**Kick-off: robot vacuum and mop with charging dock**

Our retail customers want an entry-level floor robot for flats and small houses. Their buyers empty it, fill it and otherwise forget it. It must sweep and wet-wipe in one unattended run, then return to its dock. It is a cheap product, and cost decides between otherwise equal answers. Plan for 60,000 a year.

Targets:
- Body no more than 360 mm across and 90 mm high, so that it passes under beds and cupboards. Soft bristles may reach past the body.
- Robot and dock together under 3 kg.
- At least 1,500 Pa from the suction source, and 0.3 litres of usable dust space.
- At least 0.25 litres of water and a wiped strip 230 mm wide. No dripping when it stands still.
- Travel at 0.25 m/s or more, over door sills up to 12 mm.
- On-board supply 14.4 V nominal. About 30 W on hard floor at full suction, for at least 60 minutes. Recharged overnight, within 8 hours.
- Dock within 160 x 160 mm on the floor and 100 mm high. It takes our stock adapter: 19 V, 0.6 A, angled 5.5 x 2.1 mm barrel plug.

It works on hard floors and short carpet, among hair, grit, spilt water and low sunlight. It must not fall down stairs, must stop when picked up, and must notice furniture before or as it touches it. Household appliance safety applies (IEC 60335-1 and 60335-2-2). Users clean hair out with no more than a screwdriver.

We have the usual appliance maker's resources: plastics and metalworking shops, an assembly hall, and outside suppliers for castings, machined and sheet parts, rubber, textiles, electronics and catalogue components.

## Design

**What 90 mm of height allows**

Height decides the layout first. A roller, an air duct, a battery and a board have to share the body, and my first stack comes to 80 mm. A scanning turret on top would add about 15 mm and break the limit, besides its cost. So the robot steers by wheel encoders and a gyroscope chip on the main board, whose chips are not drawn. Seven infrared sensors look out round the rim, three look down for stairs, and a moving bumper catches what they miss.

The body is a circle of 160 mm radius, so it can turn on the spot close to a wall. Two driven wheels sit 6 mm behind the centre, 204 mm apart, with a caster at the front and a small roller on the mop plate at the rear. The front half holds the battery and electronics and the rear half the dirt and water. The roller lies between, behind a 148 mm wide opening. A side brush at the front right reaches 43 mm past the rim (130 mm from the centre, plus 73, less 160) and feeds that opening.

**Dust and water in one drawer**

A tank that changes places with the dust bin would be simpler, but the robot could not then sweep and wipe in one run. I put both in one rear cassette: dust in the middle, a tank each side, and a shallow sump joining the tanks underneath. The price is that the user lifts out the water to empty the dust.

The dust chamber holds 0.42 l gross. The filter frame takes 32 x 121 x 23 mm, or 0.09 l, which leaves 0.33 l. The tanks and sump hold 0.3 l.

A water pump in the chassis would need a wet coupling beside the electronics. I use a small air pump instead: it presses air into one tank, and water leaves through two check valves onto the pad. The valves open at 2 kPa. A full tank is about 44 mm deep, a head of 0.44 kPa, so it should stop dripping soon after the pump does. But the trapped air stays near 2 kPa and gains about 0.35 kPa with each degree of warming, so the tanks need a vent that opens when the pump stops. The model has none yet. A tunnel across the bin floor lets air reach the second tank.

Air passes the roller, a rubber flap, foam and a pleated filter, then the duct and blower, and leaves by a grille in the right flank. At 2,000 Pa the suction on a 119 x 29.5 mm filter is 7 N upward. Four fins under the lid stop 0.8 mm above the pleats, so it cannot lift out. Foam seals 3 mm thick close both cassette ports and are squeezed by a third.

**Wheels that follow a sill**

Fixed wheels would leave the robot hanging once its belly rests on a sill. Each wheel therefore sits on an arm that drops 22 degrees, or 23 mm at the axle. The spring pulls 7.6 N at 41 mm from the pivot, and the tyre stands 61 mm from it: 7.6 x 41 / 61 = 5.1 N at the tyre. Each wheel carries about 9 N, so on flat floor the arm stays on its stop. A switch at full drop reports a lifted robot.

At about 51:1 the 4,800 rpm motor could turn the wheel at 94 rpm, and I run it at 80. Two equal stages would need 7.1:1 each. With a 12-tooth pinion of module 0.7 the last wheel would be 60 mm across and 4 mm off the floor, before any case round it. Three stages (46/12, 47/13, 44/12) give 50.8:1 in an arm 37 mm deep.

With a tenth lost per mesh, 2.6 mN m becomes about 0.095 N m at the wheel, or 2.8 N at a 34 mm radius. I set the peak at 0.5 N m, below the motor's stall. Lifting 9 N over a square 12 mm edge takes 9 x 26 mm = 0.23 N m, so the motor is strong enough. Grip is the doubt: without a run-up, a smooth tyre on a square edge asks for a friction coefficient near 1.2, more than rubber can be trusted to give on wood or metal. Two staggered rows of lugs would keep a straight edge out of their gaps. So the tyre has 18 lugs right across its tread, 3 mm deep, with gaps of 5.3 mm that let the edge in. The lug ahead can then lie up to 3.7 mm over the sill, which carries it from below and asks for no friction. Rounded sills ask for less.

The caster's 22 mm roller cannot roll up a square 12 mm edge, so the raked nose of its fork slides up first. The nose ends 4.6 mm above the roller's lowest point, and the roller climbs the rest with a push of 8.9 / 6.4 = 1.4 times the caster's load. From a nose 7.6 mm up it would need 10.5 / 3.4 = 3.1 times. The nose itself, at 37 degrees and a friction coefficient of 0.3, needs 1.3 times. The output turns in a ball bearing beside the wheel and a plain journal at the far end.

The roller motor drives through 7.6:1 and gives 0.044 N m, about 2 N at the bristle tips. The side brush has 31:1 and 0.025 N m in plain bearings. Neither has an encoder, and a jam shows as current. The roller head does not float, which saves a joint but makes it less even on rough floors.

**A bumper with 4 mm to spend**

The bumper slides 4 mm on two posts of the top shell. Two springs push it out with about 2 N at rest and 4 N at the end, and its switches let go after 1 mm. A blind knock by 2.8 kg at 0.28 m/s carries 0.11 J. The springs absorb roughly 3 N x 4 mm = 0.012 J, and the rest goes into the stops. The rim sensors should slow the robot first, but a blind knock is one they missed. So this stays open: the posts and slots have to be checked for 0.1 J, and given rubber stops if they are too weak.

**Making 60,000 a year**

At this volume most shaped pieces are injection moulded. I draw walls of about 2 mm with 0.6 degrees of draft and aim for plain two-plate moulds. Slides are kept for what cannot be pulled upright, such as the bumper's window, the shell's grille, the cassette's front, and the roller housing's mouth.

The chassis and bottom cover enclose the battery, so they are flame-retardant PC-ABS. The top shell and faceplate are PC-ABS, and most other shells and frames are ABS. The moulded gears are acetal, and the intermediate ones turn on greased steel pins. The motor pinions are brass, turned and hobbed, because acetal would creep and lose its press fit on so thin a shaft. Gear cases and arms are nylon. Foam, felt and rubber strips are die-cut. The tank base, duct lid and dock cap are welded ultrasonically.

Motors, blower, pump, battery pack, switches, bearings, valves, pleated filter and thread-forming screws are bought.

**Dock**

The dock is 144 x 135 mm and 82 mm high. The angled plug lies in a well underneath, so the cord adds nothing to the depth. Two sprung contacts meet pads on the robot's belly, and infrared beams behind a dark pane guide it in.

**Leads, assembly and service**

The main board lies flat at the front, with 19 sockets so that every lead unplugs. Each wheel lead makes a loop of 10 mm radius over its motor and pays out as the arm drops. The lift switches use their closed contact, so a broken core reads as a lifted wheel.

Wheel, roller and brush drives are built on the bench and screwed to the chassis. The blower, duct and pump follow, then rim sensors, main board and bumper. The cassette slides in from behind and the top shell closes over it all, with a key lead long enough to plug in while it is raised. Battery, bottom cover, caster, side brush and guard go on from below.

The guard unclips to free the roller, the caster pulls out, and one screw holds the side brush. To change the battery, the cassette, guard and side brush come off, then six cover screws. That is slow, but rare.

**Check against the brief**

- Body: met, 325 mm long over bumper and latch, 322 mm wide, 80 mm high.
- Mass: 2.65 kg dry with dock, an estimate to be weighed.
- Suction: met by the blower's 2,000 Pa rating; the built air path is to be tested.
- Dust 0.33 l, water 0.3 l, pad 262 mm wide: met. Standing drip: open until the tanks have their vent, then to be tested.
- Speed: met, 80 rpm on a 68 mm tyre is 0.28 m/s.
- Sills: missed on a square 12 mm edge until a trial shows that the caster climbs it and the tyre's lugs catch it; to be tested on rounded ones. The soft lugs may bend or skip past the edge, and a run-up cannot be counted on, because caster and belly meet the sill first and slow the robot. Once the nose has lifted the front, the robot leans on its rear roller and only the springs press the tyres down. The drive's pull, 27 mm below the arm's pivot, helps them: at a friction coefficient of 0.5 each tyre bears 5.1 / (1 - 0.5 x 27 / 61) = 6.5 N. The wheels then push with 13 x 0.5 = 6.5 N, enough for 6.5 / 1.4 = 4.6 N on the caster. Caster and rear roller share the other 14 N or so of the robot's weight, so the caster may well stall; its load is still to be weighed. Above 4.6 N it needs a larger roller and a flatter nose. The front rim is at least 15 mm up, but the belly is only 10 mm up and will slide on a 12 mm sill while the wheel arms drop. On rounded sills grip is uncertain too, and the guard's bars, 4.5 mm off the floor, may scrape. With the tyres on a 12 mm sill and the rear roller on the floor, the mop plate's upright front edge is 2.6 + 12 x 91 / 145 = 10 mm up and strikes the sill, so it must be given a ramp. The lugs may cost noise on hard floor, and the low nose drag on carpet.
- Supply: 14.4 V, met. Power: the blower takes 20 W and leaves 10 W for the rest; to be tested on hard floor. On carpet the roller motor alone can deliver 8 W at its shaft, so there it will exceed 30 W.
- Running time: 14.4 V x 2.6 Ah = 37 Wh, or 75 minutes at 30 W; to be tested.
- Charging: 2.6 Ah at 0.5 A is 5.2 hours plus the final taper; to be tested against 8.
- Dock size and adapter: met.
- Stairs, pick-up, furniture, docking and sunlight: sensors are provided; to be tested.
- Short carpet, grit and spilt water: not shown. The pad cannot lift, so its drag on carpet has to be worked out, and the pump needs a signal to stop there. Water drawn in can reach filter and blower; a trap or a sensor for it is still to be designed. Wear by grit is to be tested.
- Hair removal: met for the roller and side brush. Missed for hair wound on the axles of the caster's roller and the rear roller: both are pressed in, and must become pins that a screwdriver can push out. Missed for hair wound behind a drive wheel: the wheel's screw faces inboard, so the whole module must come out first. The hub overlaps the bearing to keep most hair away. Before release each wheel needs a fixing that a screwdriver reaches from below with the arm dropped, and room to draw the wheel off its axle; both have to be worked out, and may narrow the roller. The model still lacks this fixing and the room for it.
- Appliance safety: to be tested. There is no separate stop button; a key press or a lifted wheel stops every motor.
- Cost: not costed.

design.py (build123d, millimetres) builds the pieces and their assembly, and ends with product, the parts list, where each made piece names the folder of its shop programs. Its other words: bodies: what moves as one, the first standing still; joins: how the copies of a body hold; joints: a tree, each at 0 in the pose drawn; stops: copies that meet at the end of a range; couples: gears, screws, belts and cables; followers: pushed along until they touch; rolls: how it runs on the floor; springs: their two ends; cables: drawn only; order: each copy with the way it comes from, and how far; show: about six seconds of the product at work; along: threaded on before the wire is fixed; bends: pressed aside as the other moves; limbs: a latch, tab or flap that bends as part of its piece; yearly: how many are made in a year; spec: the ratings, loads, sizes and flows of such a product; drives: what moves each axis. Part 1 of 4:

FILE: design.py
"""X forward, y to the robot's left, z up."""
import functools
import math

from build123d import *


def polar(r, angle, at=(0, 0)):
    return at[0] + r * math.cos(math.radians(angle)), at[1] + r * math.sin(math.radians(angle))


def both(*points):
    """Each point on the right and on the left."""
    return [(x, s * y) for x, y in points for s in SIDES]


SIDES = RIGHT, LEFT = -1, 1
ADD, CUT, KEEP = Mode.ADD, Mode.SUBTRACT, Mode.INTERSECT
FAR = 200

# Mouldings and fasteners
DRAFT = 0.6
SLOPE = math.tan(math.radians(DRAFT))
WALL, THIN = 2, 1.6
PILOT, CLEAR, BOSS = 2.05, 2.9, 5.6  # for 2.6 thread-forming screws
SMALL_PILOT, SMALL_CLEAR = 1.75, 2.5  # for 2.2 thread-forming screws
TINY_PILOT, TINY_CLEAR, TINY_BOSS = 1.35, 1.9, 4  # for 1.7 thread-forming screws
CATCH_T, CATCH_GAP, BARB = 1.3, 0.35, 0.8  # snap arms: thickness, distance from the ledge, overlap
CUSHION, CUSHION_T, CUSHION_GAP = (22, 12), 1.5, 1  # foam under battery and pump
POST, POST_CORE, POST_HEAD = 7.6, 4.6, 7  # hollow posts: foot, core pin, solid length at the top
RIDGE_H, RIDGE_W, TRAP = 0.35, 0.6, 0.2  # energy director of an ultrasonic weld, and the depth of its flash traps
PCB = 1.6
MOTOR_TAG_IN, MOTOR_TAG_L = 3.5, 2.5  # a motor's solder tags: distance from the can's rim, length

# Body
BODY_R, HEIGHT = 160, 80
BELLY_Z, BELLY_R, COVER_R = 10, 121, 138
FLOOR_Z, DECK_Z = 20, 22.6  # underside and top of the chassis floor
FENCE_R, FENCE_Z, FENCE_END = 146, 71, -20  # the chassis wall behind the bumper
FLANK_R, FLANK_X, SKIRT_Z = 157.6, -16, 18
FLANK_TIP = (-8.5, 148)
RIM_R, RIM_Z, BEVEL = 154, 78, 3
CEILING_Z, LID_Z, TOP_Z = 74.1, 76.5, 78.5
CROWN_R, FACE_R, RING_R, RING_PLAY, CROWN_DROP = 138, 149, 152, 0.7, 1.3
PANEL_X, PANEL_Y, PANEL_R, PANEL_EDGE, PANEL_DEEP = 7, 49, 24, 4, 0.5
GRILLE_ANGLE, GRILLE_STEP, GRILLE_COLUMNS = -124.6, 1.3, 18
GRILLE_Z, GRILLE_PITCH, GRILLE_ROWS = 27.5, 7, 6
GRILLE_WAY = GRILLE_ANGLE + GRILLE_STEP * (GRILLE_COLUMNS - 1) / 2
CATCH_Z, CATCH_Y = 72, 13
SHELL_POSTS = both((122, 55), (-28, 143))
SHELL_POST_Z, SHELL_BOSS = 66, 6.6
COVER_SCREWS = [(33, 58), (44, -57), *both((-14, 139))]
COVER_EARS = both((131, 47.5))
SEAT_Z = FLOOR_Z - WALL

# Keys
KEY_X0, KEY_SPLIT, KEY_X1, KEY_Y, KEY_R, KEY_Z = 56, 86.5, 102, 20, 10, 79.3
KEY_STEMS = [(72, 0), (94, 0)]
KEY_BOARD_Z, TACT_H, KEY_TRAVEL, KEY_PLAY = 65.9, 4.3, 0.25, 0.3
KEY_SCREWS = both((80, 27))

# Bumper
BUMPER_X, BUMPER_END, BUMPER_TIP, BUMPER_Z, BUMPER_TRAVEL = 3, -4, (1, 148), 19.8, 4
LIP_R, SHELF_R, SHELF_Z = 153.5, 143.5, 71.3
RUB_X, RUB_Z, RUB = 17, 28.5, 1.2
WINDOW_X, WINDOW_Z0, WINDOW_Z1, BOND = 6, 40.5, 64, 0.1
STRIP_R, STRIP_Z = 143, 18
YAW_RELIEF = 4.5  # the strip passes the corner of a side cliff sensor when a glancing knock yaws the bumper
STRIP_SCREWS = both((148.5, 38), (118, 98), (58, 142), (14.5, 152))
STRIKER_X, STRIKER_Y, BUMP_SPRING = 133, 38, 16
TROUGH_X, TROUGH_W = STRIKER_X - BUMP_SPRING, 6.4
BUMP_SWITCH_X, BUMP_TAG, PADDLE_W = 121.5, 3.3, 13  # at rest two paddles hold the switches pressed; they let go after 1 mm, and the rest of the stroke is free

# Sensors, boards and battery
CLIFFS = [(141.5, 0), (141.5, 76), (141.5, -76)]  # radius, bearing
CLIFF_L, CLIFF_W, CLIFF_Z0, CLIFF_Z1 = 24, 9, 18.4, 30
LENS_L, LENS_W, LENS_T, BAFFLE = 21, 6, 1, 1.6
EYE_R, EYE_Z, EYE_ANGLES = 134.5, 48, (-84, -57, -32, -9, 9, 32, 57)
EYE_FRONT, EYE_SLOT, EYE_W = 12.5, 6.5, 16  # a chassis rib stands in each board's slot, between sender and receiver
SEPTUM_X0, SEPTUM_X1, SEPTUM_Z = 117, 134.5, 66  # it shades each of the two homing receivers from the other's side
BOARD_Z = 56
BOARD_OUTLINE = [(46, -2), (69, -2), (69, -66), (112, -66), (112, -46), (127, -46), (127, -1.4), (SEPTUM_X0 - 0.6, -1.4),
                 (SEPTUM_X0 - 0.6, 1.4), (127, 1.4), (127, 46), (112, 46), (112, 68), (46, 68)]
BOARD_POSTS, BOARD_BOSS = [*both((122, 27)), (76, -28)], (54, 56)
BATTERY_AT, BATTERY, BATTERY_Z = (64.5, 30), (37, 71, 37), BELLY_Z + WALL + CUSHION_GAP  # 2 x 2 cells 18650
BAY_ROOF = BATTERY_Z + BATTERY[2]
PLUG_AT, PLUG, PLUG_Z = (73, -11.5), (10, 6), 36  # the battery's plug, in a well beside it
PAD_AT, PAD_L, PAD_W, PAD_Z = both((104, 42.5)), 16, 19, 11.5
PLINTH_L, PLINTH_W = 21, 25  # the pads sit on plinths of the chassis, which show through the bottom cover
STRIP_T, TAB_W, TAB_FOLD, TAB_R = 0.3, 4, 2, 0.3
SWITCH_T, SWITCH_PITCH, SWITCH_HINGE, LEVER_L = 5.8, 6.5, (-5.4, 5.3), 10.8  # 13 x 6 microswitch
LEVER_FREE, LEVER_PRESSED, LEVER_TOP, TAG_PITCH, TAG_TIP = 12.5, 3.5, 6.1, 5.08, 5

# Gears: (module, teeth, profile shift); teeth and pins run in grease
BACKLASH = 0.07
WHEEL_PINION, FIRST_BIG, FIRST_SMALL = (0.5, 12, 0.3), (0.5, 46, -0.3), (0.6, 13, 0.3)
SECOND_BIG, SECOND_SMALL, AXLE_GEAR = (0.6, 47, -0.3), (0.7, 12, 0.3), (0.7, 44, -0.3)
ROLLER_PINION, IDLER, ROLLER_GEAR = (0.5, 13, 0.3), (0.6, 38, -0.3), (0.6, 28, 0.3)
SIDE_PINION, SIDE_GEAR = (0.5, 10, 0.3), (0.5, 56, -0.3)
CASE_H, GEAR_Z0, GEAR_Z1, LOW_ROW, HIGH_ROW = 12.4, 2.2, 11.8, 6.8, 7.4
PIN, PIN_L, PIN_Z, PIN_SEAT = 2, 12, 1, 3.3  # gear pins stand in blind holes of case and lid
BEARING_IN, BEARING_OUT, BEARING_W = 8, 16, 5  # ball bearing 688
NOSE_D, NOSE_Z, EAR_Z = 19.6, -5, 6.4


def apart(a, b):
    return a[0] * (a[1] + b[1]) / 2


# Wheel modules; points in the side view are (x, z)
AXLE, TRACK, TYRE_D, TYRE_W, RIM_D, TREAD, LUGS = (-6, 34), 204, 68, 16, 58, 3, 18  # the gaps between the lugs let a sill's edge in
ARM_Y, ARM_ANGLE, ARM_R, ARM_NOSE_R = 110.6, 14, 18.5, 15
PIVOT, PIVOT_D, PIVOT_BOSS, DROP = (55, 27), 4, 8, 22
SECOND_AT = polar(apart(SECOND_SMALL, AXLE_GEAR), ARM_ANGLE, AXLE)
FIRST_AT = polar(apart(FIRST_SMALL, SECOND_BIG), ARM_ANGLE, SECOND_AT)
MOTOR_AT = polar(apart(WHEEL_PINION, FIRST_BIG), ARM_ANGLE, FIRST_AT)
MOTOR_SCREW_R, WHEEL_MOTOR_L = 8.5, 30.8
MOTOR_SCREWS = [polar(MOTOR_SCREW_R, ARM_ANGLE + s * 90, MOTOR_AT) for s in SIDES]
ARM_EARS, EAR_D = [(-6, 54.5), (21, 59.2), (48, 30)], 6
HORN, HORN_D, HOOK_D, HOOK_WIRE, SPRING_Y = (56, 68), 6, 3, 0.7, 119
STUB_D, STUB_L = 4, 5  # behind the horn; it presses the lift switch in the last 2.5 mm of the wheel's drop
ANCHOR, HOOK_REACH = (-22, HORN[1]), (HOOK_D + HOOK_WIRE) / 2 + 0.02
HATCH_X, HATCH_W, HATCH_Z, HOOK_TIP = -12, 7, 64, 1.1  # the spring's open hook is pulled onto a moulded bar through this hatch
HOOD = [(-46, 91), (22, 91), (22, 70), (63, 70), (63, 129), (-28.5, 129), (-28.5, 115), (-46, 115)]
HOOD_Y0, HOOD_Y1, HOOD_Z = HOOD[2][1], HOOD[4][1], 72
HOOD_EARS = [(15, 86.5), (67, 78), (-34, 120)]
WELL = [(-44, 93), (32, 93), (32, 126), (-25.5, 126), (-25.5, 113), (-44, 113)]
DROPPED_HORN = polar(math.dist(HORN, PIVOT), math.degrees(math.atan2(HORN[1] - PIVOT[1], HORN[0] - PIVOT[0])) + DROP, PIVOT)
LIFT_SWITCH = (DROPPED_HORN[0] - STUB_D / 2 - LEVER_TOP, ARM_Y - 7.6, DROPPED_HORN[1])
AXLE_END, AXLE_FLATS = -11, 6

# Caster
CASTER_X, CASTER_WELL, CASTER_ROOF, TRAIL, CASTER_D, CASTER_W = 111, 44, 32, 7, 22, 19
STEM_D, STEM_Z0, SOCKET_Z, GROOVE_D, GROOVE_W = 4, 24.6, 42, 3.2, 1.4  # groove for an O-ring 3 x 0.8

# Side brush
BRUSH_AT, BRUSH_R, BRUSH_ARM, BRUSH_ANGLE, BRUSH_SEAT_Z = (89, -95), 73, 22, -105, 13.5
SIDE_MID = polar(apart(SIDE_PINION, SIDE_GEAR), 90, BRUSH_AT)
SIDE_MOTOR = polar(apart(SIDE_PINION, SIDE_GEAR), 90, SIDE_MID)
SIDE_CAN = (24.4, 12.3)  # the motor's diameter and length
SIDE_CASE_R, SIDE_CASE_H, SIDE_NECK_Z, SIDE_SHAFT, SIDE_SQUARE = 17, 10.4, 16, 7, 4.8
SIDE_EARS = [(107.5, -62), (70.5, -89), (89, -43.5)]
DISH_R, HUB_R = 42, 11
TUFT_Z, TUFT_DIP, TUFT_D, TUFT_DEEP, TUFT_BEND = 9, 15, 2.4, 5, 4.7  # the floor bends the bristles up by TUFT_BEND

# Roller; points in the side view are (x, z)
ROLLER, ROLLER_D, CORE_D, CORE_Y0, CORE_Y1, CORE_HEX = (-24, 20), 41.4, 16, -79, 63, 10.5  # blades and bristles reach 0.7 into the floor
ROLLER_TURN = 17.5
ROLLER_Y, CORE_L = (CORE_Y0 + CORE_Y1) / 2, CORE_Y1 - CORE_Y0
CHAMBER_R, CHAMBER_Y0, CHAMBER_Y1 = 21.5, -89.6, 70
MOUTH_Y0, MOUTH_Y1, MOUTH_Z0, MOUTH_Z1 = -42, 28, 28, 40
CHAMBER_EARS = [(4.5, -50), (4.5, 22), (-51.5, -70), (-51.5, 58)]
IDLER_AT = polar(apart(IDLER, ROLLER_GEAR), 80, ROLLER)
REDUCER_AT = polar(apart(FIRST_SMALL, IDLER), 48, IDLER_AT)
ROLLER_MOTOR = polar(apart(ROLLER_PINION, FIRST_BIG), -8, REDUCER_AT)
ROLLER_CAN = (27.7, 37.8)  # the motor's diameter and length
ROLLER_MOTOR_SCREWS = [polar(8, -8 + s * 90, ROLLER_MOTOR) for s in SIDES]
DRIVE_MOUNTS, DRIVE_EARS = [(-38.5, 42.7), (-1, 32)], [(-36.6, 29.2), (-3, 66.8), (8, 30.2)]
SPIGOT, SPIGOT_TAPER, CAP_W, CAP_Z, CAP_Y = 5.9, 4, 14, 27, -87.4  # the taper lets the roller swing 7 degrees out of its housing
GUARD, GUARD_Z0, GUARD_Z1 = (-58, 1, -90, 77), 6.5, 8.5
OPENING, BARS = (-44, -4, -81, 67), (-42, 28)
CATCHES, CATCH_W, LEDGE_X, LEDGE_Z = (-44.5, 30), 24, -54, 22
TONGUES = (-40, 26)

# Air and water
FAN_AT, FAN_R, FAN_Z0, FAN_Z1, FAN_INLET = (30, -37), 31, 31, 51, 24
FAN_PORT = (2, 18, -78.5, -58)
FAN_EARS, GROMMET_H, SLEEVE_L = [(24, 0), (62, -56), (4, -85.5)], 2, 4.5
DUCT_Z0, DUCT_Z1, DUCT_POSTS, DUCT_BOSS = 52.4, 64, [(14, 12), (52, -65.5)], (-25, -43)
DUCT_EARS = [*DUCT_POSTS, DUCT_BOSS]
INTAKE_Y0, INTAKE_Y1 = -28, 20
PUMP_AT, PUMP_D, PUMP_L, PUMP_SCREWS = (-51, 133), 12, 28, [(-48, 122), (-48, 144)]
PUMP_Z = DECK_Z + CUSHION_GAP + PUMP_D / 2
AIR_Y, AIR_Z = 104, 54
REED_Y, REED_Z, MAGNET_Y = 115.5, 58, 120.5  # the magnet's pole faces one end of the reed
MAGNET_D, MAGNET_T, MAGNET_SEAT = 8, 2, 0.8

# Cassette
BAY_X, BAY_STEP_X, BAY_STEP_Y, BAY_Y, BAY_Z = -58, -68, 78, 127, 60
SEAL_GAP = 2
RAIL_X, RIB_X, LEAD_IN, RIB_CHAMFER = -99.2, -135, (5, 1.2), (0.6, 0.6)  # rear ends of the rails under it and the ribs over it; length and rise of their ramps
BIN_X, BIN_Z0, BIN_Z1, ARCH_Z = BAY_X - SEAL_GAP, 22.5, 66.2, 68.5
MOUTH_X, DUCT_X = BAY_X - 0.05, BAY_X - 0.35  # both ports squeeze their seals by a third
DUST_RIM_Z, GASKET_Z = BIN_Z1 - 0.6, BIN_Z1 + 0.7  # the lid's gasket is squeezed from 2 to 1.3 between these
DUST_Y, TANK_Z, SUMP_Z, SUMP_Y, SUMP_X = 61, 62, 17.5, 120, -108  # dust chamber 0.42 l with its filter, tanks 0.3 l
FLANGE_Z, NOTCH_X, NOTCH_Y = BIN_Z0 - THIN, -138, 31
TUNNEL_X, TUNNEL_W, TUNNEL_Z = (SUMP_X + NOTCH_X) / 2, 12, BIN_Z0 + 8  # over the sump: the pump's air passes through it into the right tank
OUTLET_Z0, OUTLET_Z1 = 55, 63.4
HINGE, HINGE_R, HINGE_Y, LID_OPEN = (-55.5, 65.5), 2.7, 77, 269
LATCH_X, LATCH_Y, LATCH_Z0, LATCH_Z1, LATCH_TRAVEL, LATCH_SPRING_X = -146, 16, 37, 51, 4, -152
FILTER_X, FRAME_X, FILTER_Z, PLEAT_H = -96, BIN_X - 4.1, 43, 7.5
FINS, FIN, FIN_GAP = both((FILTER_X + 7, 43), (FRAME_X - 7, 43)), (1.4, 26), 0.8  # on the lid: they keep the suction from lifting the pleated filter
FRAME_CLIPS, FRAME_CLIP_W, FRAME_BARB = (INTAKE_Y0 + 5, INTAKE_Y1 - 5), 4, 0.7  # they snap under the outlet's upper edge, and a fingernail presses them back
LID_MAGNETS, LID_MAGNET_Z, LID_MAGNET_GAP = both((-128, 72)), 65, 0.2  # two pairs pull the lid shut with 16 N; its soft gasket needs 8 there
FLAP_T, FLAP_LAP, FLAP_ROOT, FLAP_TOP, FLAP_OPEN = 0.5, 2.5, MOUTH_Z1 + 1.5, MOUTH_Z1 + 7, 70  # suction lifts the flap off the inlet
FILLERS, FILLER_D, VALVES, VALVE_D = both((-88, 92)), 14, both((-90, 85)), 5

MOP_X, MOP_Y, MOP_R, MOP_NOTCH = -59, 131, 159, [(-145, 16), (-160, 44)]
MOP_T, MOP_Z = 4, 2.6  # the pad is squeezed under its plate, and still presses when the caster has left the dock
HEM_W, HEM_T = 4, 0.4
TAPES, TAPE, TAPE_T = [*both((-74, 62)), (-123, 0)], (16, 110), 0.6  # hook and loop
MOP_CLIPS = [(SUMP_X, -40, 1), (SUMP_X, 40, 1), (NOTCH_X, 0, -1)]  # edge, y, the way it faces
CLIP_W, CLIP_LEDGE, CLIP_Z = 12, 2, SUMP_Z + THIN
TAIL, TAIL_D, TAIL_W = (-151, 6), 12, 8

# Dock, about the middle of its tower
DOCK_X, DOCK_W, DOCK_FRONT, DOCK_H, TOWER_R = 190, 144, -113, 82, 22
DOCK_Z, RAMP_EDGE_Z, RAMP_Z, RAMP_R, COVE_R = 0.4, 2.2, 7.5, 20, 20
RECESS_X, RECESS_W, RECESS_Z = -45, 48, 1.4
PANE_Z0, PANE_Z1, PANE_X = 28, 79.6, 1
CONTACT_AT, CONTACT_L, CONTACT_W, CONTACT_TOP = both((-84, PAD_AT[1][1])), 20, 9, 11
DIMPLES, DIMPLE_D, DIMPLE_H = both((-2.4, 2), (2.4, 2)), 1, 0.3
PLATE_Z, CUP_Z, FOOT_D, FOOT_T = DOCK_Z + THIN, 2.8, 10, 1
DOCK_SCREWS, DOCK_FEET = both((-25, 20), (-25, 57)), both((-62, 54), (-8, 46))
RAMP_SCREWS, RAMP_SCREW_L, RAMP_SEAT_Z, RAMP_BOSS_Z = both((CONTACT_AT[0][0], 32)), 4, 1.8, 2.6  # they hold the plate against the contact springs
BEACON_X, BEACON_W, BEACON_Z0, BEACON_Z1 = 0, 60, 8, 72
BAFFLE_X, BAFFLE_Y, BAFFLE_T, WING_Y = -TOWER_R + 4, 3.2, 2.3, 13  # the baffles' wings keep each side beam on its own side
JACK_X, JACK_Z, CORD_W, CORD_Z = 11.5, 15, 5, 4.6  # the adapter's angled plug lies in a well under the tower


# ---------------------------------------------------------------- outlines and features
def disc(r, at=(0, 0)):
    with BuildSketch() as s:
        with Locations(at):
            Circle(r)
    return s.sketch


def dots(d, points):
    with BuildSketch() as s:
        with Locations(*points):
            Circle(d / 2)
    return s.sketch


def poly(points, r=0):
    turn = sum(a[0] * b[1] - a[1] * b[0] for a, b in zip(points, [*points[1:], points[0]]))
    with BuildSketch() as s:
        Polygon(*(points if turn > 0 else points[::-1]), align=None)
        if r:
            fillet(s.vertices(), r)
    return s.sketch


def rect(x0, x1, y0, y1, r=0):
    return poly([(x0, y0), (x1, y0), (x1, y1), (x0, y1)], r)


def patch(at, long, wide, r=0):
    return rect(at[0] - long / 2, at[0] + long / 2, at[1] - wide / 2, at[1] + wide / 2, r)


def path(*points):
    """A closed outline; a point in a list of its own lies on an arc between its neighbours."""
    ring = [*points, points[0]]
    with BuildSketch() as s:
        with BuildLine():
            for k, p in enumerate(ring[:-1]):
                if isinstance(p, list):
                    ThreePointArc(ring[k - 1], p[0], ring[k + 1])
                elif not isinstance(ring[k + 1], list):
                    Line(p, ring[k + 1])
        make_face()
    return s.sketch


def belt(*wheels):
    """The outline round circles (centre, radius), given counter-clockwise."""
    pairs = list(zip(wheels, [*wheels[1:], wheels[0]]))
    normals = [math.degrees(math.atan2(b[1] - a[1], b[0] - a[0]) - math.acos((ra - rb) / math.dist(a, b))) for (a, ra), (b, rb) in pairs]
    points = []
    for k, (at, r) in enumerate(wheels):
        start, sweep = normals[k - 1], (normals[k] - normals[k - 1]) % 360
        points += [polar(r, start, at), [polar(r, start + sweep / 2, at)], polar(r, start + sweep, at)]
    return path(*points)


def merged(*outlines):
    with BuildSketch() as s:
        for outline in outlines:
            add(outline)
    return s.sketch


def grown(outline, by):
    return Sketch([Face(f.outer_wire().offset_2d(by, kind=Kind.INTERSECTION)) for f in outline.faces()])


def turned(shape, angle):
    return shape.rotate(Axis.Z, angle)


def mirrored(outline):
    return merged(outline, outline.mirror(Plane.XZ))


def rise(outline, z0, z1, mode=ADD, taper=DRAFT, on=Plane.XY):
    """Extrudes an outline from z0 to z1 of a plane; it narrows by the draft on the way."""
    way = on.z_dir * math.copysign(1, z1 - z0)
    base, features = on.offset(z0), []
    for face in outline.faces():
        with BuildPart(mode=Mode.PRIVATE) as feature:
            extrude(base.location * face, abs(z1 - z0), dir=way)
            if taper:
                draft([f for f in feature.faces() if abs(f.normal_at().dot(way)) < 0.5], Plane(base.origin, z_dir=way), taper)
        features.append(feature.part)
    add(features, mode=mode)


def slab(outline, z0, z1, mode=ADD, on=Plane.XY):
    """A plate, hole or seat that needs no draft."""
    rise(outline, z0, z1, mode, 0, on)


def spin(profile, at=(0, 0), mode=ADD):
    """Revolves a (radius, z) profile about the upright through a point."""
    revolve(Plane.XZ.shift_origin((at[0], 0, 0)).offset(-at[1]).location * profile, Axis((*at, 0), (0, 0, 1)), mode=mode)


def energy_director(seam, z, way):
    """A ridge along the middle of a seam, between two flash traps that its melt fills. seam(w) is a band of that width."""
    slab(seam(2 * RIDGE_W) - seam(RIDGE_W), z, z - way * TRAP, CUT)
    rise(seam(RIDGE_W), z, z + way * RIDGE_H, taper=35)


def facing(angle):
    """An upright plane through the middle that looks out along a bearing; its outlines are (across, z)."""
    return Plane((0, 0, 0), x_dir=(*polar(1, angle + 90), 0), z_dir=(*polar(1, angle), 0))


FRONT, SIDE = facing(0), Plane.XZ  # outlines in (y, z) at x, and in (x, z) at -y


@functools.cache
def teeth(gear):
    """Involute outline, 20 degrees, with a tooth on +x."""
    m, z, shift = gear
    angle = math.radians(20)
    base, tip, root = m * z / 2 * math.cos(angle), m * (z / 2 + 1 + shift), m * (z / 2 - 1.25 + shift)
    at_base = (m * (math.pi / 2 + 2 * shift * math.tan(angle)) - BACKLASH) / (m * z) + math.tan(angle) - angle
    low = max(base, root)
    flank = [(r, math.degrees(at_base - math.tan(a := math.acos(base / r)) + a)) for r in (low, (low + tip) / 2, tip)]
    points = []
    for k in range(z):
        up, down = ([polar(r, 360 * k / z + s * half) for r, half in flank] for s in SIDES)
        feet = [[polar(root, 360 * k / z + s * flank[0][1])] if root < low else [] for s in SIDES]
        points += [*feet[0], up[0], [up[1]], up[2], down[2], [down[1]], down[0], *feet[1]]
    return path(*points)


def gear_wheel(gear, z0, z1, hub):
    """A moulded wheel, cored from above to an even web."""
    slab(teeth(gear), z0, z1)
    rise(disc(gear[0] * (gear[1] / 2 - 4.2)), z1, z0 + THIN, CUT)
    rise(disc(hub / 2), z0, z1)


def flats(d, across):
    return disc(d / 2) & rect(-d, d, -across / 2, across / 2)


def square(across, r=0.6):
    return patch((0, 0), across, across, r)


def hexagon(across):
    return poly([polar(across / math.sqrt(3), 60 * k) for k in range(6)])


def handed(part, side):
    """The left-hand piece is the mirror image of the right-hand one."""
    with BuildPart() as p:
        add(part)
        if side == LEFT:
            mirror(about=Plane.XZ, mode=Mode.REPLACE)
    return p.part


# ---------------------------------------------------------------- body
def bay(gap=0.0):
    """The cassette's bay, less a gap all round."""
    half = [(BAY_X - gap, BAY_STEP_Y - gap), (BAY_STEP_X - gap, BAY_STEP_Y - gap), (BAY_STEP_X - gap, BAY_Y - gap), (-FAR, BAY_Y - gap)]
    return poly([*half, *[(x, -y) for x, y in half[::-1]]])


def lead_in(x, z, way, long, high):
    """Cuts a ramp on the rear end, at x, of a face at z that looks up (1) or down (-1)."""
    slab(poly([(x, z), (x + long, z), (x, z - way * high)]), -FAR, FAR, CUT, SIDE)


def behind_gap(back=0.0):
    """All that lies behind the slanted ends of the flanks."""
    half = [(FLANK_TIP[0] - back, FLANK_TIP[1]), (FLANK_X - back, BODY_R - 1), (FLANK_X - back, FAR), (-FAR, FAR)]
    return poly([*half, *[(x, -y) for x, y in half[::-1]]])


def cliff_outline(grow=0.0):
    return merged(*[turned(patch((r, 0), CLIFF_W + 2 * grow, CLIFF_L + 2 * grow, 3 + grow), a) for r, a in CLIFFS])


def drop_stop():
    """Where the belly of the dropped wheel arm meets the chassis floor."""
    normal = ARM_ANGLE - math.degrees(math.acos((ARM_R - ARM_NOSE_R) / math.dist(AXLE, MOTOR_AT)))
    nx, nz = polar(1, normal)
    reach = ARM_R + nx * (AXLE[0] - PIVOT[0]) + nz * (AXLE[1] - PIVOT[1])
    nx, nz = polar(1, normal + DROP)
    return PIVOT[0] + (reach - nz * (DECK_Z - PIVOT[1])) / nx


EYES = [polar(EYE_R, a) for a in EYE_ANGLES]
POSTS = [(EYES, EYE_Z, SMALL_PILOT), (BOARD_POSTS, BOARD_Z, SMALL_PILOT), (DUCT_POSTS, DUCT_Z0, PILOT)]
UNDER_BOSSES = [*both(*HOOD_EARS), *CHAMBER_EARS, *SIDE_EARS]
BATTERY_BAY = patch(BATTERY_AT, BATTERY[0] + 1.4, BATTERY[1] + 1.4, 2)
PLUG_WELL = rect(PLUG_AT[0] - 9, PLUG_AT[0] + 8, PLUG_AT[1] - 5.5, 0, 2)
TROUGH_WINDOWS = mirrored(rect(TROUGH_X, TROUGH_X + 4, STRIKER_Y - TROUGH_W / 2, STRIKER_Y + TROUGH_W / 2))


def plinths(grow=0.0):
    return merged(*[patch(at, PLINTH_L + 2 * grow, PLINTH_W + 2 * grow, max(1.5 + grow, 0.5)) for at in PAD_AT])


def tab_slots(at, long):
    return merged(*[patch((at[0] + s * (long / 2 - 0.1), at[1]), 1.2, TAB_W + 0.2) for s in SIDES])


def chassis_hollows(skin=0.0, mode=CUT):
    """What is cored from below: battery bay, plug well, caster well, posts, and the bridges over the bumper's springs."""
    rise(grown(BATTERY_BAY, skin) if skin else BATTERY_BAY, FLOOR_Z, BAY_ROOF + skin, mode)
    rise(grown(PLUG_WELL, skin) if skin else PLUG_WELL, FLOOR_Z, PLUG_Z + skin, mode)
    rise(grown(TROUGH_WINDOWS, 0.1), FLOOR_Z, DECK_Z + TROUGH_W + skin, mode)
    rise(disc(CASTER_WELL / 2 + skin, (CASTER_X, 0)), FLOOR_Z, CASTER_ROOF + skin, mode)
    rise(dots(6.6 + 2 * skin, SHELL_POSTS), FLOOR_Z, SHELL_POST_Z - 2 + skin, mode)
    for points, top, _ in POSTS:
        rise(dots(POST_CORE + 2 * skin, points), FLOOR_Z, top - POST_HEAD + skin, mode)


def make_chassis():
    """All inside the rim is."""
    with BuildPart() as p:
        floor = merged(disc(FENCE_R), disc(FLANK_R) & behind_gap(3.4), disc(SIDE_CASE_R + 2, BRUSH_AT), cliff_outline(1.8))
        slab(floor - bay(), FLOOR_Z, DECK_Z)
        with BuildPart() as fence:
            spin(poly([(FENCE_R - 2.8, DECK_Z), (FENCE_R, DECK_Z), (FENCE_R - 0.5, FENCE_Z), (FENCE_R - 2.3, FENCE_Z)]))
            rise(rect(-FAR, FENCE_END, -FAR, FAR), FENCE_Z, SHELL_POST_Z - 1, CUT)
            rise(rect(-FAR, SHELL_POSTS[-1][0], -FAR, FAR), FENCE_Z, DECK_Z, CUT)
            rise(merged(*[turned(rect(EYE_R, FAR, -EYE_W / 2 - 0.4, EYE_W / 2 + 0.4), a) for a in EYE_ANGLES]), FENCE_Z, EYE_Z - 2, CUT)  # they aim the rim sensors
            rise(mirrored(turned(rect(EYE_R, FAR, -14, 12), 67)), FENCE_Z, EYE_Z + 2, CUT)  # leads pass the wheel housings here
            rise(rect(EYE_R, FAR, -EYE_W, EYE_W), FENCE_Z, EYE_Z + PCB, CUT)  # beside the front cliff sensor the wall ends level with the boards
            rise(merged(mirrored(rect(STRIKER_X, FAR, STRIKER_Y - 4, STRIKER_Y + 4)), disc(SIDE_CASE_R + 2, BRUSH_AT), cliff_outline(2.4)), FENCE_Z, DECK_Z, CUT)
        with BuildPart() as bay_wall:
            rise(bay(-2.2) & disc(FLANK_R - 1), DECK_Z, BAY_Z)
            rise(bay(-0.4), BAY_Z, DECK_Z, CUT)
            rise(rect(-FAR, 0, CATCHES[0] - 16, CATCHES[1] + 16), BAY_Z, DECK_Z, CUT)
            rise(rect(BAY_STEP_X - 3, 0, AIR_Y - 2.5, AIR_Y + 2.5), BAY_Z, AIR_Z - 2.5, CUT)  # air coupling
        with BuildPart():  # rails
            slab(mirrored(rect(-FAR, BAY_STEP_X + 1, SUMP_Y + 1, BAY_Y + 1)) & disc(FLANK_R - 1.2), FLANGE_Z - 2.1, FLANGE_Z - 0.1)
            lead_in(RAIL_X, FLANGE_Z - 0.1, 1, *LEAD_IN)
        slab(mirrored(rect(-FAR, -82, BAY_Y - 0.2, FAR)), FLANGE_Z - 2.1, FLOOR_Z - 0.4, CUT)  # room for the bottom cover's tips
        rise(grown(BATTERY_BAY, WALL), DECK_Z, BAY_ROOF + WALL)
        rise(grown(PLUG_WELL, WALL), DECK_Z, PLUG_Z + WALL)
        rise(disc(CASTER_WELL / 2 + WALL, (CASTER_X, 0)), DECK_Z, CASTER_ROOF + WALL)
        rise(disc(4.4, (CASTER_X, 0)), CASTER_ROOF, SOCKET_Z)
        rise(rect(SEPTUM_X0, SEPTUM_X1, -0.95, 0.95), CASTER_ROOF + WALL, SEPTUM_Z)
        rise(merged(*[turned(rect(EYE_R + EYE_SLOT + 0.2, FENCE_R - 0.7, -0.95, 0.95), a) for a in EYE_ANGLES]), DECK_Z, EYE_Z + 7)
        rise(plinths(), FLOOR_Z, PAD_Z)
        rise(plinths(-THIN), DECK_Z, PAD_Z + WALL, CUT)
        slab(merged(*[tab_slots(at, PAD_L) for at in PAD_AT]), PAD_Z, PAD_Z + WALL, CUT)
        rise(dots(10, SHELL_POSTS), DECK_Z, SHELL_POST_Z)
        for points, top, _ in POSTS:
            rise(dots(POST, points), DECK_Z, top)
        rise(dots(BOSS, [BOARD_BOSS]), BAY_ROOF + 1, BOARD_Z)
        rise(dots(BOSS, COVER_SCREWS + COVER_EARS), DECK_Z, DECK_Z + 5)
        rise(dots(BOSS + 0.8, FAN_EARS), DECK_Z, FAN_Z0 - GROMMET_H)
        rise(dots(BOSS, PUMP_SCREWS), DECK_Z, PUMP_Z)
        rise(merged(*[patch((PUMP_AT[0] - 2 + s * (PUMP_L / 2 - 1.2), PUMP_AT[1] + 1), 1.5, 6) for s in SIDES]), DECK_Z, DECK_Z + 4)  # the pump lies between these
        rise(dots(BOSS, UNDER_BOSSES), FLOOR_Z, FLOOR_Z - 4.2)
        rise(merged(*[patch((x, 0), 1.5, long) for x, long in ((8, 144), (24, 144), (40, 96))],
                    *[rect(8, 40, y - 0.75, y + 0.75) for y in range(-48, 49, 24)]), FLOOR_Z, BELLY_Z + WALL + 0.3)  # ribs over the belly
        lugs = [rect(PIVOT[0] - 3, PIVOT[0] + 3, *span) for span in ((HOOD_Y0 - 2.6, HOOD_Y0 - 0.8), (HOOD_Y1 + 0.8, HOOD_Y1 + 4))]
        rise(mirrored(merged(*lugs)), DECK_Z, PIVOT[1] + 3)  # they trap the pivot pins
        rise(mirrored(rect(TROUGH_X - THIN, TROUGH_X + 10, STRIKER_Y - 4.9, STRIKER_Y + 4.9)), DECK_Z, DECK_Z + TROUGH_W + 1.4)  # spring troughs
        rise(mirrored(rect(TROUGH_X + 3.8, TROUGH_X + 11, STRIKER_Y - 3.3, STRIKER_Y + 3.3)), DECK_Z + TROUGH_W + 1.4, DECK_Z, CUT)
        chassis_hollows()
        slab(disc(4, (CASTER_X, 0)), CASTER_ROOF, CASTER_ROOF - 1)  # thrust face
        slab(disc(STEM_D / 2 + 0.1, (CASTER_X, 0)), CASTER_ROOF - 1, SOCKET_Z, CUT)
        rise(disc(STEM_D / 2 + 0.6, (CASTER_X, 0)), CASTER_ROOF - 1, CASTER_ROOF + 0.2, CUT, 25)  # lead-in for the O-ring
        wells = mirrored(merged(poly(WELL), rect(0, drop_stop(), ARM_Y - 1, WELL[2][1])))
        roller = merged(rect(ROLLER[0] - 24, ROLLER[0] + 24, CHAMBER_Y0 - 0.4, HOOD[0][1] - 3), rect(BAY_X - 1, -30, CATCHES[0] - 15, CATCHES[1] + 15))
        slab(merged(wells, roller, cliff_outline(0.1), dots(11, [BRUSH_AT])), FLOOR_Z, DECK_Z, CUT)
        slab(patch(PLUG_AT, PLUG[0] + 0.2, PLUG[1] + 0.2), PLUG_Z, PLUG_Z + WALL, CUT)
        slab(dots(PILOT, UNDER_BOSSES + COVER_SCREWS + COVER_EARS), FLOOR_Z - 5, DECK_Z + 5, CUT)
        slab(dots(PILOT, FAN_EARS + PUMP_SCREWS), FLOOR_Z + 1.2, FAN_Z0, CUT)
        for points, top, pilot in POSTS:
            slab(dots(pilot, points), top - POST_HEAD, top, CUT)
        slab(dots(SMALL_PILOT, [BOARD_BOSS]), BAY_ROOF + 1, BOARD_Z, CUT)  # blind, so that no screw can reach the cells
        slab(dots(CLEAR, SHELL_POSTS), SHELL_POST_Z - 2, SHELL_POST_Z, CUT)
    return p.part


@functools.cache
def belly():
    """All above the underside of the bottom cover."""
    top = FLOOR_Z + 20
    with BuildPart() as p:
        spin(path((0, BELLY_Z), (BELLY_R, BELLY_Z), [(130.5, 12.3)], (COVER_R, SEAT_Z), (FAR, SEAT_Z), (FAR, top), (0, top)))
        with BuildPart():  # the flanks rise more gently
            spin(poly([(0, BELLY_Z), (127, BELLY_Z), (FLANK_R + 1, SEAT_Z - 0.2), (FLANK_R + 1, top), (0, top)]))
            slab(poly([(-FAR, 0), (FLANK_TIP[0] - 12, 0), (FLANK_TIP[0] + 6, SEAT_Z + 1), (-FAR, SEAT_Z + 1)]), -FAR, FAR, KEEP, SIDE)
        slab(path((ROLLER[0] - 18, 11), [(ROLLER[0], 6.4)], (ROLLER[0] + 18, 11)), -GUARD[3] + 3, -WELL[0][1] - 3, on=SIDE)  # bulge under the roller drive
        spin(poly([(0, BRUSH_SEAT_Z - 1), (19, BRUSH_SEAT_Z - 1), (26.5, SEAT_Z + 1.5), (0, SEAT_Z + 1.5)]), BRUSH_AT)
        spin(path((0, BELLY_Z - 1), (DISH_R + 2, BELLY_Z - 1), [(35, 12.3)], (23, BRUSH_SEAT_Z), (0, BRUSH_SEAT_Z)), BRUSH_AT, CUT)  # dish round the side brush
        rise(mirrored(poly([(88, 22.5), (88, 59.5), (137, 72.5), (137, 22.5)], 7)), BELLY_Z - 3, PAD_Z, CUT, 40)  # recesses of the charging pads
    return p.part


def make_bottom_cover():
    with BuildPart() as p:
        add(belly())
        add(belly().moved(Location((0, 0, WALL))), mode=CUT)
        ears = [belt((at, 3.6), ((at[0] - 5, at[1] * 0.96), 3.5)) for at in COVER_EARS]
        outline = merged(disc(COVER_R), disc(FLANK_R) & behind_gap(3.4), disc(20.5, BRUSH_AT), *ears)
        guard = rect(BAY_X - 2, GUARD[1] + 0.3, GUARD[2] - 0.3, GUARD[3] + 0.3, 4)
        holes = merged(bay(), guard, mirrored(poly(WELL, 3)), cliff_outline(0.4), dots(CASTER_WELL + 1, [(CASTER_X, 0)]), disc(HUB_R + 1.2, BRUSH_AT), plinths(0.3))
        slab(outline - holes, 0, FLOOR_Z + 1, KEEP)
        with BuildPart():
            rise(dots(9.4, COVER_SCREWS), BELLY_Z, FLOOR_Z)
            add(belly().moved(Location((0, 0, WALL / 2))), mode=KEEP)
        rise(dots(6.2, COVER_SCREWS), BELLY_Z - 3, SEAT_Z, CUT)
        rise(dots(5.6, COVER_EARS), BELLY_Z, SEAT_Z + 0.1, CUT)
        slab(dots(CLEAR, COVER_SCREWS + COVER_EARS), SEAT_Z, FLOOR_Z + 1, CUT)
    return p.part


def make_cushion():
    with BuildPart() as p:
        slab(patch((0, 0), *CUSHION, 1), 0, CUSHION_T)
    return p.part


def key_outline(grow=0.0):
    return rect(KEY_X0 - grow, KEY_X1 + grow, -KEY_Y - grow, KEY_Y + grow, KEY_R + grow)


def grille():
    """Diamonds in staggered columns that grow smaller toward the front."""
    holes = []
    for column in range(GRILLE_COLUMNS):
        across = BODY_R * math.sin(math.radians(GRILLE_ANGLE + column * GRILLE_STEP - GRILLE_WAY))
        half = min(2.9, 3.6 - 0.095 * column)
        for row in range(GRILLE_ROWS - 1 + column % 2):
            z = GRILLE_Z + GRILLE_PITCH * (row + (1 - column % 2) / 2)
            holes += poly([(across - half, z), (across, z - 0.78 * half), (across + half, z), (across, z + 0.78 * half)]).faces()
    return Sketch(holes)


def catch_slot():
    """Over the latch; its slide runs square to the grille's."""
    middle, half = polar(BODY_R, GRILLE_WAY - 180)[0], polar(CATCH_Y, GRILLE_WAY + 90)[0]
    return patch((middle, CATCH_Z), 2 * half, 1.2)


def shell_room(skin=0.0):
    """Profile of the room under the top shell."""
    inner, edge = BODY_R - 1.8 + skin, SHELF_Z + THIN + 0.3 + skin
    return poly([(0, SKIRT_Z), (inner, SKIRT_Z), (inner - 0.6, RIM_Z - BEVEL - 0.6 + skin / 2), (inner - 2.2, RIM_Z - 2 + skin),
                 (RIM_R + THIN - skin, RIM_Z - 2 + skin), (RIM_R + THIN - 0.1 - skin, edge), (FACE_R, edge), (CROWN_R, CEILING_Z + skin), (0, CEILING_Z + skin)])


def make_top_shell():
    seat, rib_z = LID_Z - CROWN_DROP, BIN_Z1 + WALL + 0.1
    with BuildPart() as p:
        spin(poly([(0, SKIRT_Z), (BODY_R + 0.2, SKIRT_Z), (BODY_R - 0.4, RIM_Z - BEVEL), (BODY_R - BEVEL, RIM_Z), (RIM_R + 0.6, RIM_Z),
                   (RIM_R, RIM_Z - 0.6), (RIM_R - 0.1, seat - 0.5), (FACE_R, seat - 0.5), (FACE_R, seat), (CROWN_R, LID_Z), (0, LID_Z)]))
        spin(shell_room(), mode=CUT)
        with BuildPart():  # the flanks turn in at the gaps beside the bumper
            rise(mirrored(poly([FLANK_TIP, (FLANK_X + 0.4, BODY_R - 1.6), (FLANK_X - 2.6, BODY_R - 2.2), (FLANK_TIP[0] - 2.4, FLANK_TIP[1] - 0.6)])), LID_Z, SKIRT_Z, taper=0.5)
            spin(shell_room(0.7), mode=KEEP)
        with BuildPart(mode=CUT):
            slab(disc(FAR) - merged(behind_gap(), disc(RING_R)), SKIRT_Z, HEIGHT)
        rise(rect(-FAR, BAY_STEP_X, -BAY_Y - 0.4, BAY_Y + 0.4), SKIRT_Z, ARCH_Z, CUT)
        slab(key_outline(0.3), CEILING_Z, LID_Z, CUT)
        rise(dots(SHELL_BOSS, SHELL_POSTS), CEILING_Z + 0.5, SHELL_POST_Z)
        rise(dots(BOSS, KEY_SCREWS), CEILING_Z + 0.5, KEY_BOARD_Z + PCB)
        for ribs, ramp in ((patch((BAY_STEP_X - 4, 0), 1.2, 2 * SUMP_Y), RIB_CHAMFER), (mirrored(rect(RIB_X, 10, 40, 41.2)), LEAD_IN)):
            with BuildPart():  # they hold the cassette down
                rise(ribs, CEILING_Z + 0.5, rib_z)
                lead_in(ribs.bounding_box().min.X, rib_z, -1, *ramp)
        slab(merged(dots(PILOT, SHELL_POSTS), dots(SMALL_PILOT, KEY_SCREWS)), SHELL_POST_Z, CEILING_Z, CUT)
        slab(grille(), BODY_R - 8, BODY_R + 2, CUT, facing(GRILLE_WAY))
        slab(catch_slot(), CROWN_R, FAR, CUT, facing(GRILLE_WAY - 90))
    return p.part


def panel(inset):
    return rect(PANEL_X + inset, FAR - inset, -PANEL_Y + inset, PANEL_Y - inset, PANEL_R - inset)


def make_faceplate():
    edge = LID_Z - CROWN_DROP
    with BuildPart() as p:
        spin(path((0, LID_Z), (CROWN_R, LID_Z), (FACE_R - 0.1, edge), (FACE_R - 0.1, edge + 2), [(CROWN_R + 6, TOP_Z - 0.35)], (CROWN_R, TOP_Z), (0, TOP_Z)))
        loft([panel(PANEL_EDGE).moved(Location((0, 0, TOP_Z - PANEL_DEEP))), panel(-PANEL_EDGE).moved(Location((0, 0, TOP_Z + PANEL_DEEP)))], ruled=True, mode=CUT)
        slab(key_outline(0.5), LID_Z, TOP_Z, CUT)
    return p.part


def make_trim_ring():
    z = LID_Z - CROWN_DROP - 0.5
    with BuildPart() as p:
        spin(poly([(FACE_R + RING_PLAY, z), (RING_R, z), (RING_R, z + 2), (RING_R - 0.6, z + 2.5), (FACE_R + RING_PLAY, z + 2.5)]))
    return p.part


KEY_SPANS = [(KEY_X0 - 5, KEY_SPLIT - 0.15), (KEY_SPLIT + 0.15, KEY_X1 + 5)]
KEY_NECK = CEILING_Z - KEY_PLAY
KEY_FOOT = KEY_NECK - 1.2


def key_room(k, skin=0.0):
    x0, x1 = KEY_SPANS[k]
    return key_outline(skin - 1.4) & rect(x0 + 1.4 - skin, x1 - 1.4 + skin, -FAR, FAR)


def make_key(k):
    span = rect(*KEY_SPANS[k], -FAR, FAR)
    with BuildPart() as p:
        rise(key_outline() & span, KEY_NECK, KEY_Z)
        chamfer(p.edges().group_by(Axis.Z)[-1], 0.4)
        slab(key_outline(1.6) & span, KEY_FOOT, KEY_NECK)
        rise(key_room(k), KEY_FOOT, KEY_Z - THIN, CUT)
        rise(dots(2.8, [KEY_STEMS[k]]), KEY_Z - THIN, KEY_BOARD_Z + PCB + TACT_H)
        feet = (key_outline(1.5) - key_outline()) & patch(KEY_STEMS[k], 10, FAR)  # they take a hard push off the switch, and a push at the key's edge rocks it on one
        rise(feet, KEY_FOOT, KEY_BOARD_Z + PCB + KEY_TRAVEL + 0.2)
        rise(patch(KEY_STEMS[k], 1.2, 2 * KEY_Y - 2), KEY_Z - THIN, KEY_FOOT + 0.3)
    return p.part


def make_start_key():
    return make_key(0)


def make_home_key():
    return make_key(1)


# ---------------------------------------------------------------- bumper
BUMPER_AT = (BUMPER_X, 0)
PADDLE_X, PADDLE_Z = BUMP_SWITCH_X - LEVER_TOP, BOARD_Z + PCB + 0.6


def ahead_of_gap(back=0.0):
    half = [(BUMPER_TIP[0] + back, BUMPER_TIP[1]), (BUMPER_END + back, BODY_R - 1), (BUMPER_END + back, FAR), (FAR, FAR)]
    return poly([*half, *[(x, -y) for x, y in half[::-1]]])

def bumper_room(skin=0.0):
    inner = BODY_R - 1.7 + skin
    return poly([(0, BUMPER_Z), (inner, BUMPER_Z), (inner - 0.6, HEIGHT - BEVEL - 0.6 + skin / 2), (inner - 2, HEIGHT - 2 + skin),
                 (LIP_R + THIN - skin, HEIGHT - 2 + skin), (LIP_R + THIN - 0.1 - skin, SHELF_Z + skin), (0, SHELF_Z + skin)])


def bumper_skin(grow=0.0):
    return [(BODY_R + 0.3 + grow, BUMPER_Z), (BODY_R - 0.3 + grow, HEIGHT - BEVEL)]


def window_band(gap=0.0):
    """The long opening with its round ends, seen from the side; it widens toward the front for its slide."""
    r, z = (WINDOW_Z1 - WINDOW_Z0) / 2 - gap, (WINDOW_Z0 + WINDOW_Z1) / 2
    return belt(((WINDOW_X + r + gap, z), r - 0.7), ((FAR, z), r + 1.1))


def window_opening():
    with BuildPart() as p:
        slab(window_band(), -FAR, FAR, on=SIDE)
        with BuildPart(mode=CUT):  # at its ends it also takes the last screw bosses out of the wall sensor's sight
            spin(poly([(0, BUMPER_Z), *bumper_skin(-2.08), (0, HEIGHT - BEVEL)]), BUMPER_AT)
            slab(rect(-FAR, FAR, -STRIP_SCREWS[-1][1] + 3, STRIP_SCREWS[-1][1] - 3), BUMPER_Z, HEIGHT, KEEP)
    return p.part


def make_bumper():
    inner = BODY_R - 1.7
    with BuildPart() as p:
        spin(poly([(SHELF_R, BUMPER_Z), *bumper_skin(), (BODY_R - BEVEL, HEIGHT), (LIP_R + 0.6, HEIGHT), (LIP_R, HEIGHT - 0.6), (LIP_R - 0.1, SHELF_Z + THIN), (SHELF_R, SHELF_Z + THIN)]), BUMPER_AT)
        with BuildPart():  # rub strip
            spin(poly([(inner, BUMPER_Z), (BODY_R + 0.3 + RUB, BUMPER_Z), (BODY_R + 0.2 + RUB, RUB_Z - 1), (BODY_R, RUB_Z + 0.5), (inner, RUB_Z + 0.5)]), BUMPER_AT)
            rise(rect(RUB_X, FAR, -FAR, FAR), BUMPER_Z, HEIGHT, KEEP)
        spin(bumper_room(), BUMPER_AT, CUT)
        slab(ahead_of_gap(), BUMPER_Z, HEIGHT, KEEP)
        guide = SHELL_POSTS[1]  # tabs with slots round the shell's front bosses
        slab(mirrored(rect(PADDLE_X - 3, FAR, STRIKER_Y - PADDLE_W / 2 - 2, guide[1] + 7, 2)) & disc(LIP_R - 2, BUMPER_AT), SHELF_Z, SHELF_Z + THIN)
        slab(mirrored(patch((guide[0] + BUMPER_TRAVEL / 2, guide[1]), SHELL_BOSS + BUMPER_TRAVEL, SHELL_BOSS + 0.7, 3)), SHELF_Z, SHELF_Z + THIN, CUT)
        with BuildPart():  # the ends turn in; screw bosses stand on ribs behind the window
            rise(mirrored(poly([BUMPER_TIP, (BUMPER_END + 0.2, BODY_R - 1.4), (BUMPER_END + 2.7, BODY_R - 1.4), (BUMPER_TIP[0] + 2.5, BUMPER_TIP[1])])), HEIGHT, BUMPER_Z, taper=0.5)
            rise(dots(5.2, STRIP_SCREWS), SHELF_Z + 1, BUMPER_Z, taper=0.5)
            rise(merged(*[turned(rect(math.hypot(x, y), FAR, -1.1, 1.1), math.degrees(math.atan2(y, x))) for x, y in STRIP_SCREWS]), HEIGHT, BUMPER_Z, taper=0.5)
            spin(bumper_room(0.7), BUMPER_AT, KEEP)
        striker = merged(rect(STRIKER_X - 0.45, STRIKER_X + 1.8, STRIKER_Y - 3, STRIKER_Y + 3), rect(STRIKER_X, STRIP_SCREWS[0][0], STRIKER_Y - 1.1, STRIKER_Y + 1.1))
        rise(mirrored(striker), SHELF_Z + 1, DECK_Z + 0.5, taper=0.5)
        with BuildPart():  # paddles, each with a lead-in for its switch's lever
            slab(poly([(PADDLE_X + 0.08, SHELF_Z), (PADDLE_X - 0.02, PADDLE_Z + 2), (PADDLE_X - 1.2, PADDLE_Z), (PADDLE_X - 1.8, PADDLE_Z), (PADDLE_X - 2, SHELF_Z)]), -FAR, FAR, on=SIDE)
            rise(mirrored(patch((PADDLE_X, STRIKER_Y), 10, PADDLE_W)), SHELF_Z, PADDLE_Z, KEEP)
        slab(dots(SMALL_PILOT, STRIP_SCREWS), BUMPER_Z, BUMPER_Z + 8, CUT)
        add(window_opening(), mode=CUT)
    return p.part


def make_bumper_window():
    with BuildPart() as p:
        spin(poly([*bumper_skin(), *bumper_skin(-2.05)[::-1]]), BUMPER_AT)
        slab(window_band(BOND), -FAR, FAR, KEEP, SIDE)
    return p.part


def make_bumper_strip():
    r, bearing = CLIFFS[1]
    corner = polar(CLIFF_L / 2 - 3, bearing + 90, polar(r + CLIFF_W / 2 - 3, bearing))
    with BuildPart() as p:
        reliefs = [cliff_outline(1), cliff_outline(1).moved(Location((BUMPER_TRAVEL, 0))), dots(46, [BRUSH_AT]), dots(8.4, [(x + dx, y) for x, y in COVER_EARS for dx in (0, BUMPER_TRAVEL)])]
        reliefs.append(mirrored(belt((corner, YAW_RELIEF), (polar(BUMPER_TRAVEL, 0, corner), YAW_RELIEF))))
        slab((disc(BODY_R - 1.2, BUMPER_AT) & ahead_of_gap(0.3)) - merged(disc(STRIP_R, (BUMPER_X - 1, 0)), *reliefs), STRIP_Z, BUMPER_Z)
        slab(dots(SMALL_CLEAR, STRIP_SCREWS), STRIP_Z, BUMPER_Z, CUT)
        slab(dots(4.6, STRIP_SCREWS), STRIP_Z, STRIP_Z + 0.6, CUT)
    return p.part


def make_cliff_holder():
    """Opaque, with a well each for sender and receiver; the baffle between them reaches down to the lens."""
    with BuildPart() as p:
        rise(patch((0, 0), CLIFF_W, CLIFF_L, 3), DECK_Z, CLIFF_Z0)
        rise(patch((0, 0), CLIFF_W + 2.4, CLIFF_L + 2.4, 4.2), DECK_Z, CLIFF_Z1)
        rise(mirrored(rect(-3.4, 3.4, BAFFLE / 2, CLIFF_L / 2 - 1.2, 1.5)), CLIFF_Z1, CLIFF_Z0 + LENS_T + 1.2, CUT)
        slab(mirrored(rect(-2.1, 2.1, BAFFLE / 2 + 0.2, LENS_L / 2 - 2, 1)), CLIFF_Z0, DECK_Z, CUT)
        slab(patch((0, 0), LENS_W + 2 * BOND, LENS_L + 2 * BOND, 2 + BOND), CLIFF_Z0, CLIFF_Z0 + LENS_T, CUT)
    return p.part


def make_cliff_lens():
    with BuildPart() as p:
        slab(patch((0, 0), LENS_W, LENS_L, 2), 0, LENS_T)
    return p.part


def folded_plate(long, wide, grip, fold=TAB_FOLD):
    """A contact plate under z = 0 whose two tabs pass up through a wall and are folded over it; fold 0 gives it as stamped."""
    t, r, x = STRIP_T, TAB_R, long / 2
    bend = math.pi / 2 * (r + t / 2)
    with BuildPart() as p:
        with BuildSketch(SIDE):
            with BuildLine():
                top = grip + t / 2 if fold else grip - r + bend + TAB_FOLD
                half = [(x - t / 2, -t / 2), (x - t / 2, top)] + [(x - t - r - fold, top)] * bool(fold)
                FilletPolyline(*[(-u, v) for u, v in half[::-1]], *half, radius=r + t / 2)
            trace(line_width=t)
        extrude(amount=TAB_W / 2, both=True)
        slab(patch((0, 0), long - 2 * (t + r), wide, 0.8), -t, 0)
    return p.part


def make_charging_pad(fold=TAB_FOLD):
    return folded_plate(PAD_L, PAD_W, WALL, fold)


# ---------------------------------------------------------------- gear cases and gears
def gear_case(outline, ears, pins, motor, boss, screws, clear, output):
    """A cup along z with screw ears, gear pins, the motor's face and a bearing nose."""
    rise(outline, CASE_H, 0)
    rise(dots(EAR_D, ears), CASE_H, 0)
    rise(grown(outline, -THIN), CASE_H, THIN, CUT)
    slab(dots(4, pins), THIN, PIN_SEAT)
    rise(dots(NOSE_D, [output]), 0, NOSE_Z)
    slab(dots(BEARING_OUT - 0.1, [output]), THIN, THIN - BEARING_W, CUT)  # still tight when the moulding is 0.08 large
    rise(dots(BEARING_OUT + 0.4, [output]), THIN, THIN - BEARING_W + 2.9, CUT, 5.8)  # lead-in
    rise(dots(13.8, [output]), NOSE_Z, THIN - BEARING_W, CUT, 5)
    slab(dots(PIN - 0.05, pins), PIN_Z, PIN_SEAT, CUT)
    slab(merged(dots(boss + 0.1, [motor]), dots(clear, screws)), NOSE_Z, GEAR_Z0, CUT)
    rise(dots(3, ears), 0, EAR_Z, CUT, 1)
    rise(dots(SMALL_PILOT + 0.06, ears), CASE_H, EAR_Z, CUT)
    rise(dots(SMALL_CLEAR, ears), CASE_H, CASE_H - 1.2, CUT, 20)


def gear_lid(outline, ears, pins, output):
    slab(merged(outline, dots(EAR_D, ears)), CASE_H, CASE_H + THIN)
    slab(merged(dots(5, pins), dots(10, [output])), CASE_H, GEAR_Z1 + 0.2)
    slab(dots(PIN + 0.05, pins), GEAR_Z1, PIN_Z + PIN_L + 0.1, CUT)
    slab(merged(dots(SMALL_CLEAR, ears), dots(7.2, [output])), GEAR_Z1, CASE_H + THIN, CUT)


def make_pinion(gear, bore, long):
    with BuildPart() as p:
        slab(teeth(gear), 0, long)
        slab(disc(bore / 2), 0, long, CUT)
    return p.part


PINIONS = {"wheel": (WHEEL_PINION, 2, 4.8), "roller": (ROLLER_PINION, 2.3, 4.4), "side": (SIDE_PINION, 2, 4.4)}


def make_wheel_pinion():
    return make_pinion(*PINIONS["wheel"])


def make_roller_pinion():
    return make_pinion(*PINIONS["roller"])


def make_side_pinion():
    return make_pinion(*PINIONS["side"])


def gear_bore():
    """It runs on a gear pin, and is recessed for the pin's boss."""
    slab(disc(PIN / 2 + 0.05), GEAR_Z0, GEAR_Z1, CUT)
    slab(disc(2.2), GEAR_Z0, PIN_SEAT + 0.2, CUT)


def make_first_gear():
    with BuildPart() as p:
        gear_wheel(FIRST_BIG, GEAR_Z0, GEAR_Z0 + 3.4, 6)
        slab(teeth(FIRST_SMALL), GEAR_Z0 + THIN, GEAR_Z1)
        gear_bore()
    return p.part


def make_second_gear():
    with BuildPart() as p:
        gear_wheel(SECOND_BIG, HIGH_ROW, GEAR_Z1, 6)
        slab(teeth(SECOND_SMALL), GEAR_Z0, HIGH_ROW)
        gear_bore()
    return p.part


def make_idler_gear():
    with BuildPart() as p:
        gear_wheel(IDLER, HIGH_ROW, GEAR_Z1, 6)
        rise(disc(2.5), HIGH_ROW, PIN_SEAT + 0.2)
        gear_bore()
    return p.part


def make_axle_gear():
    with BuildPart() as p:
        gear_wheel(AXLE_GEAR, GEAR_Z0, LOW_ROW, 9.2)
        rise(disc(4.5), LOW_ROW, GEAR_Z1)  # this shoulder keeps axle and bearing in the arm
        slab(disc(3.5), GEAR_Z1, CASE_H + THIN)
        slab(disc(5.2), GEAR_Z0, THIN)
        slab(disc(BEARING_IN / 2 + 0.04), THIN, THIN - BEARING_W)
        rise(flats(BEARING_IN - 0.1, AXLE_FLATS), THIN - BEARING_W, AXLE_END)
        rise(disc(1.9), CASE_H + THIN, AXLE_END + 7, CUT, 1)
        slab(disc(PILOT / 2), AXLE_END + 7, AXLE_END, CUT)
    return p.part


def make_roller_gear():
    with BuildPart() as p:
        gear_wheel(ROLLER_GEAR, HIGH_ROW, GEAR_Z1, 7)
        slab(disc(3.5), GEAR_Z1, CASE_H + THIN)
        rise(disc(5.2), HIGH_ROW, THIN)
        slab(disc(BEARING_IN / 2 + 0.04), THIN, THIN - BEARING_W)
        rise(square(SPIGOT, 1), THIN - BEARING_W, AXLE_END, taper=SPIGOT_TAPER)
        rise(disc(1.9), CASE_H + THIN, AXLE_END + 2, CUT, 1.5)
    return p.part


# ---------------------------------------------------------------- wheel modules
ARM_OUTLINE = belt((AXLE, ARM_R), (MOTOR_AT, ARM_NOSE_R))
PIVOT_LOBE = belt((PIVOT, PIVOT_BOSS / 2), (ARM_EARS[2], 2))
HORN_LOBE = belt((HORN, HORN_D / 2), ((HORN[0] - 6, 57), 6))
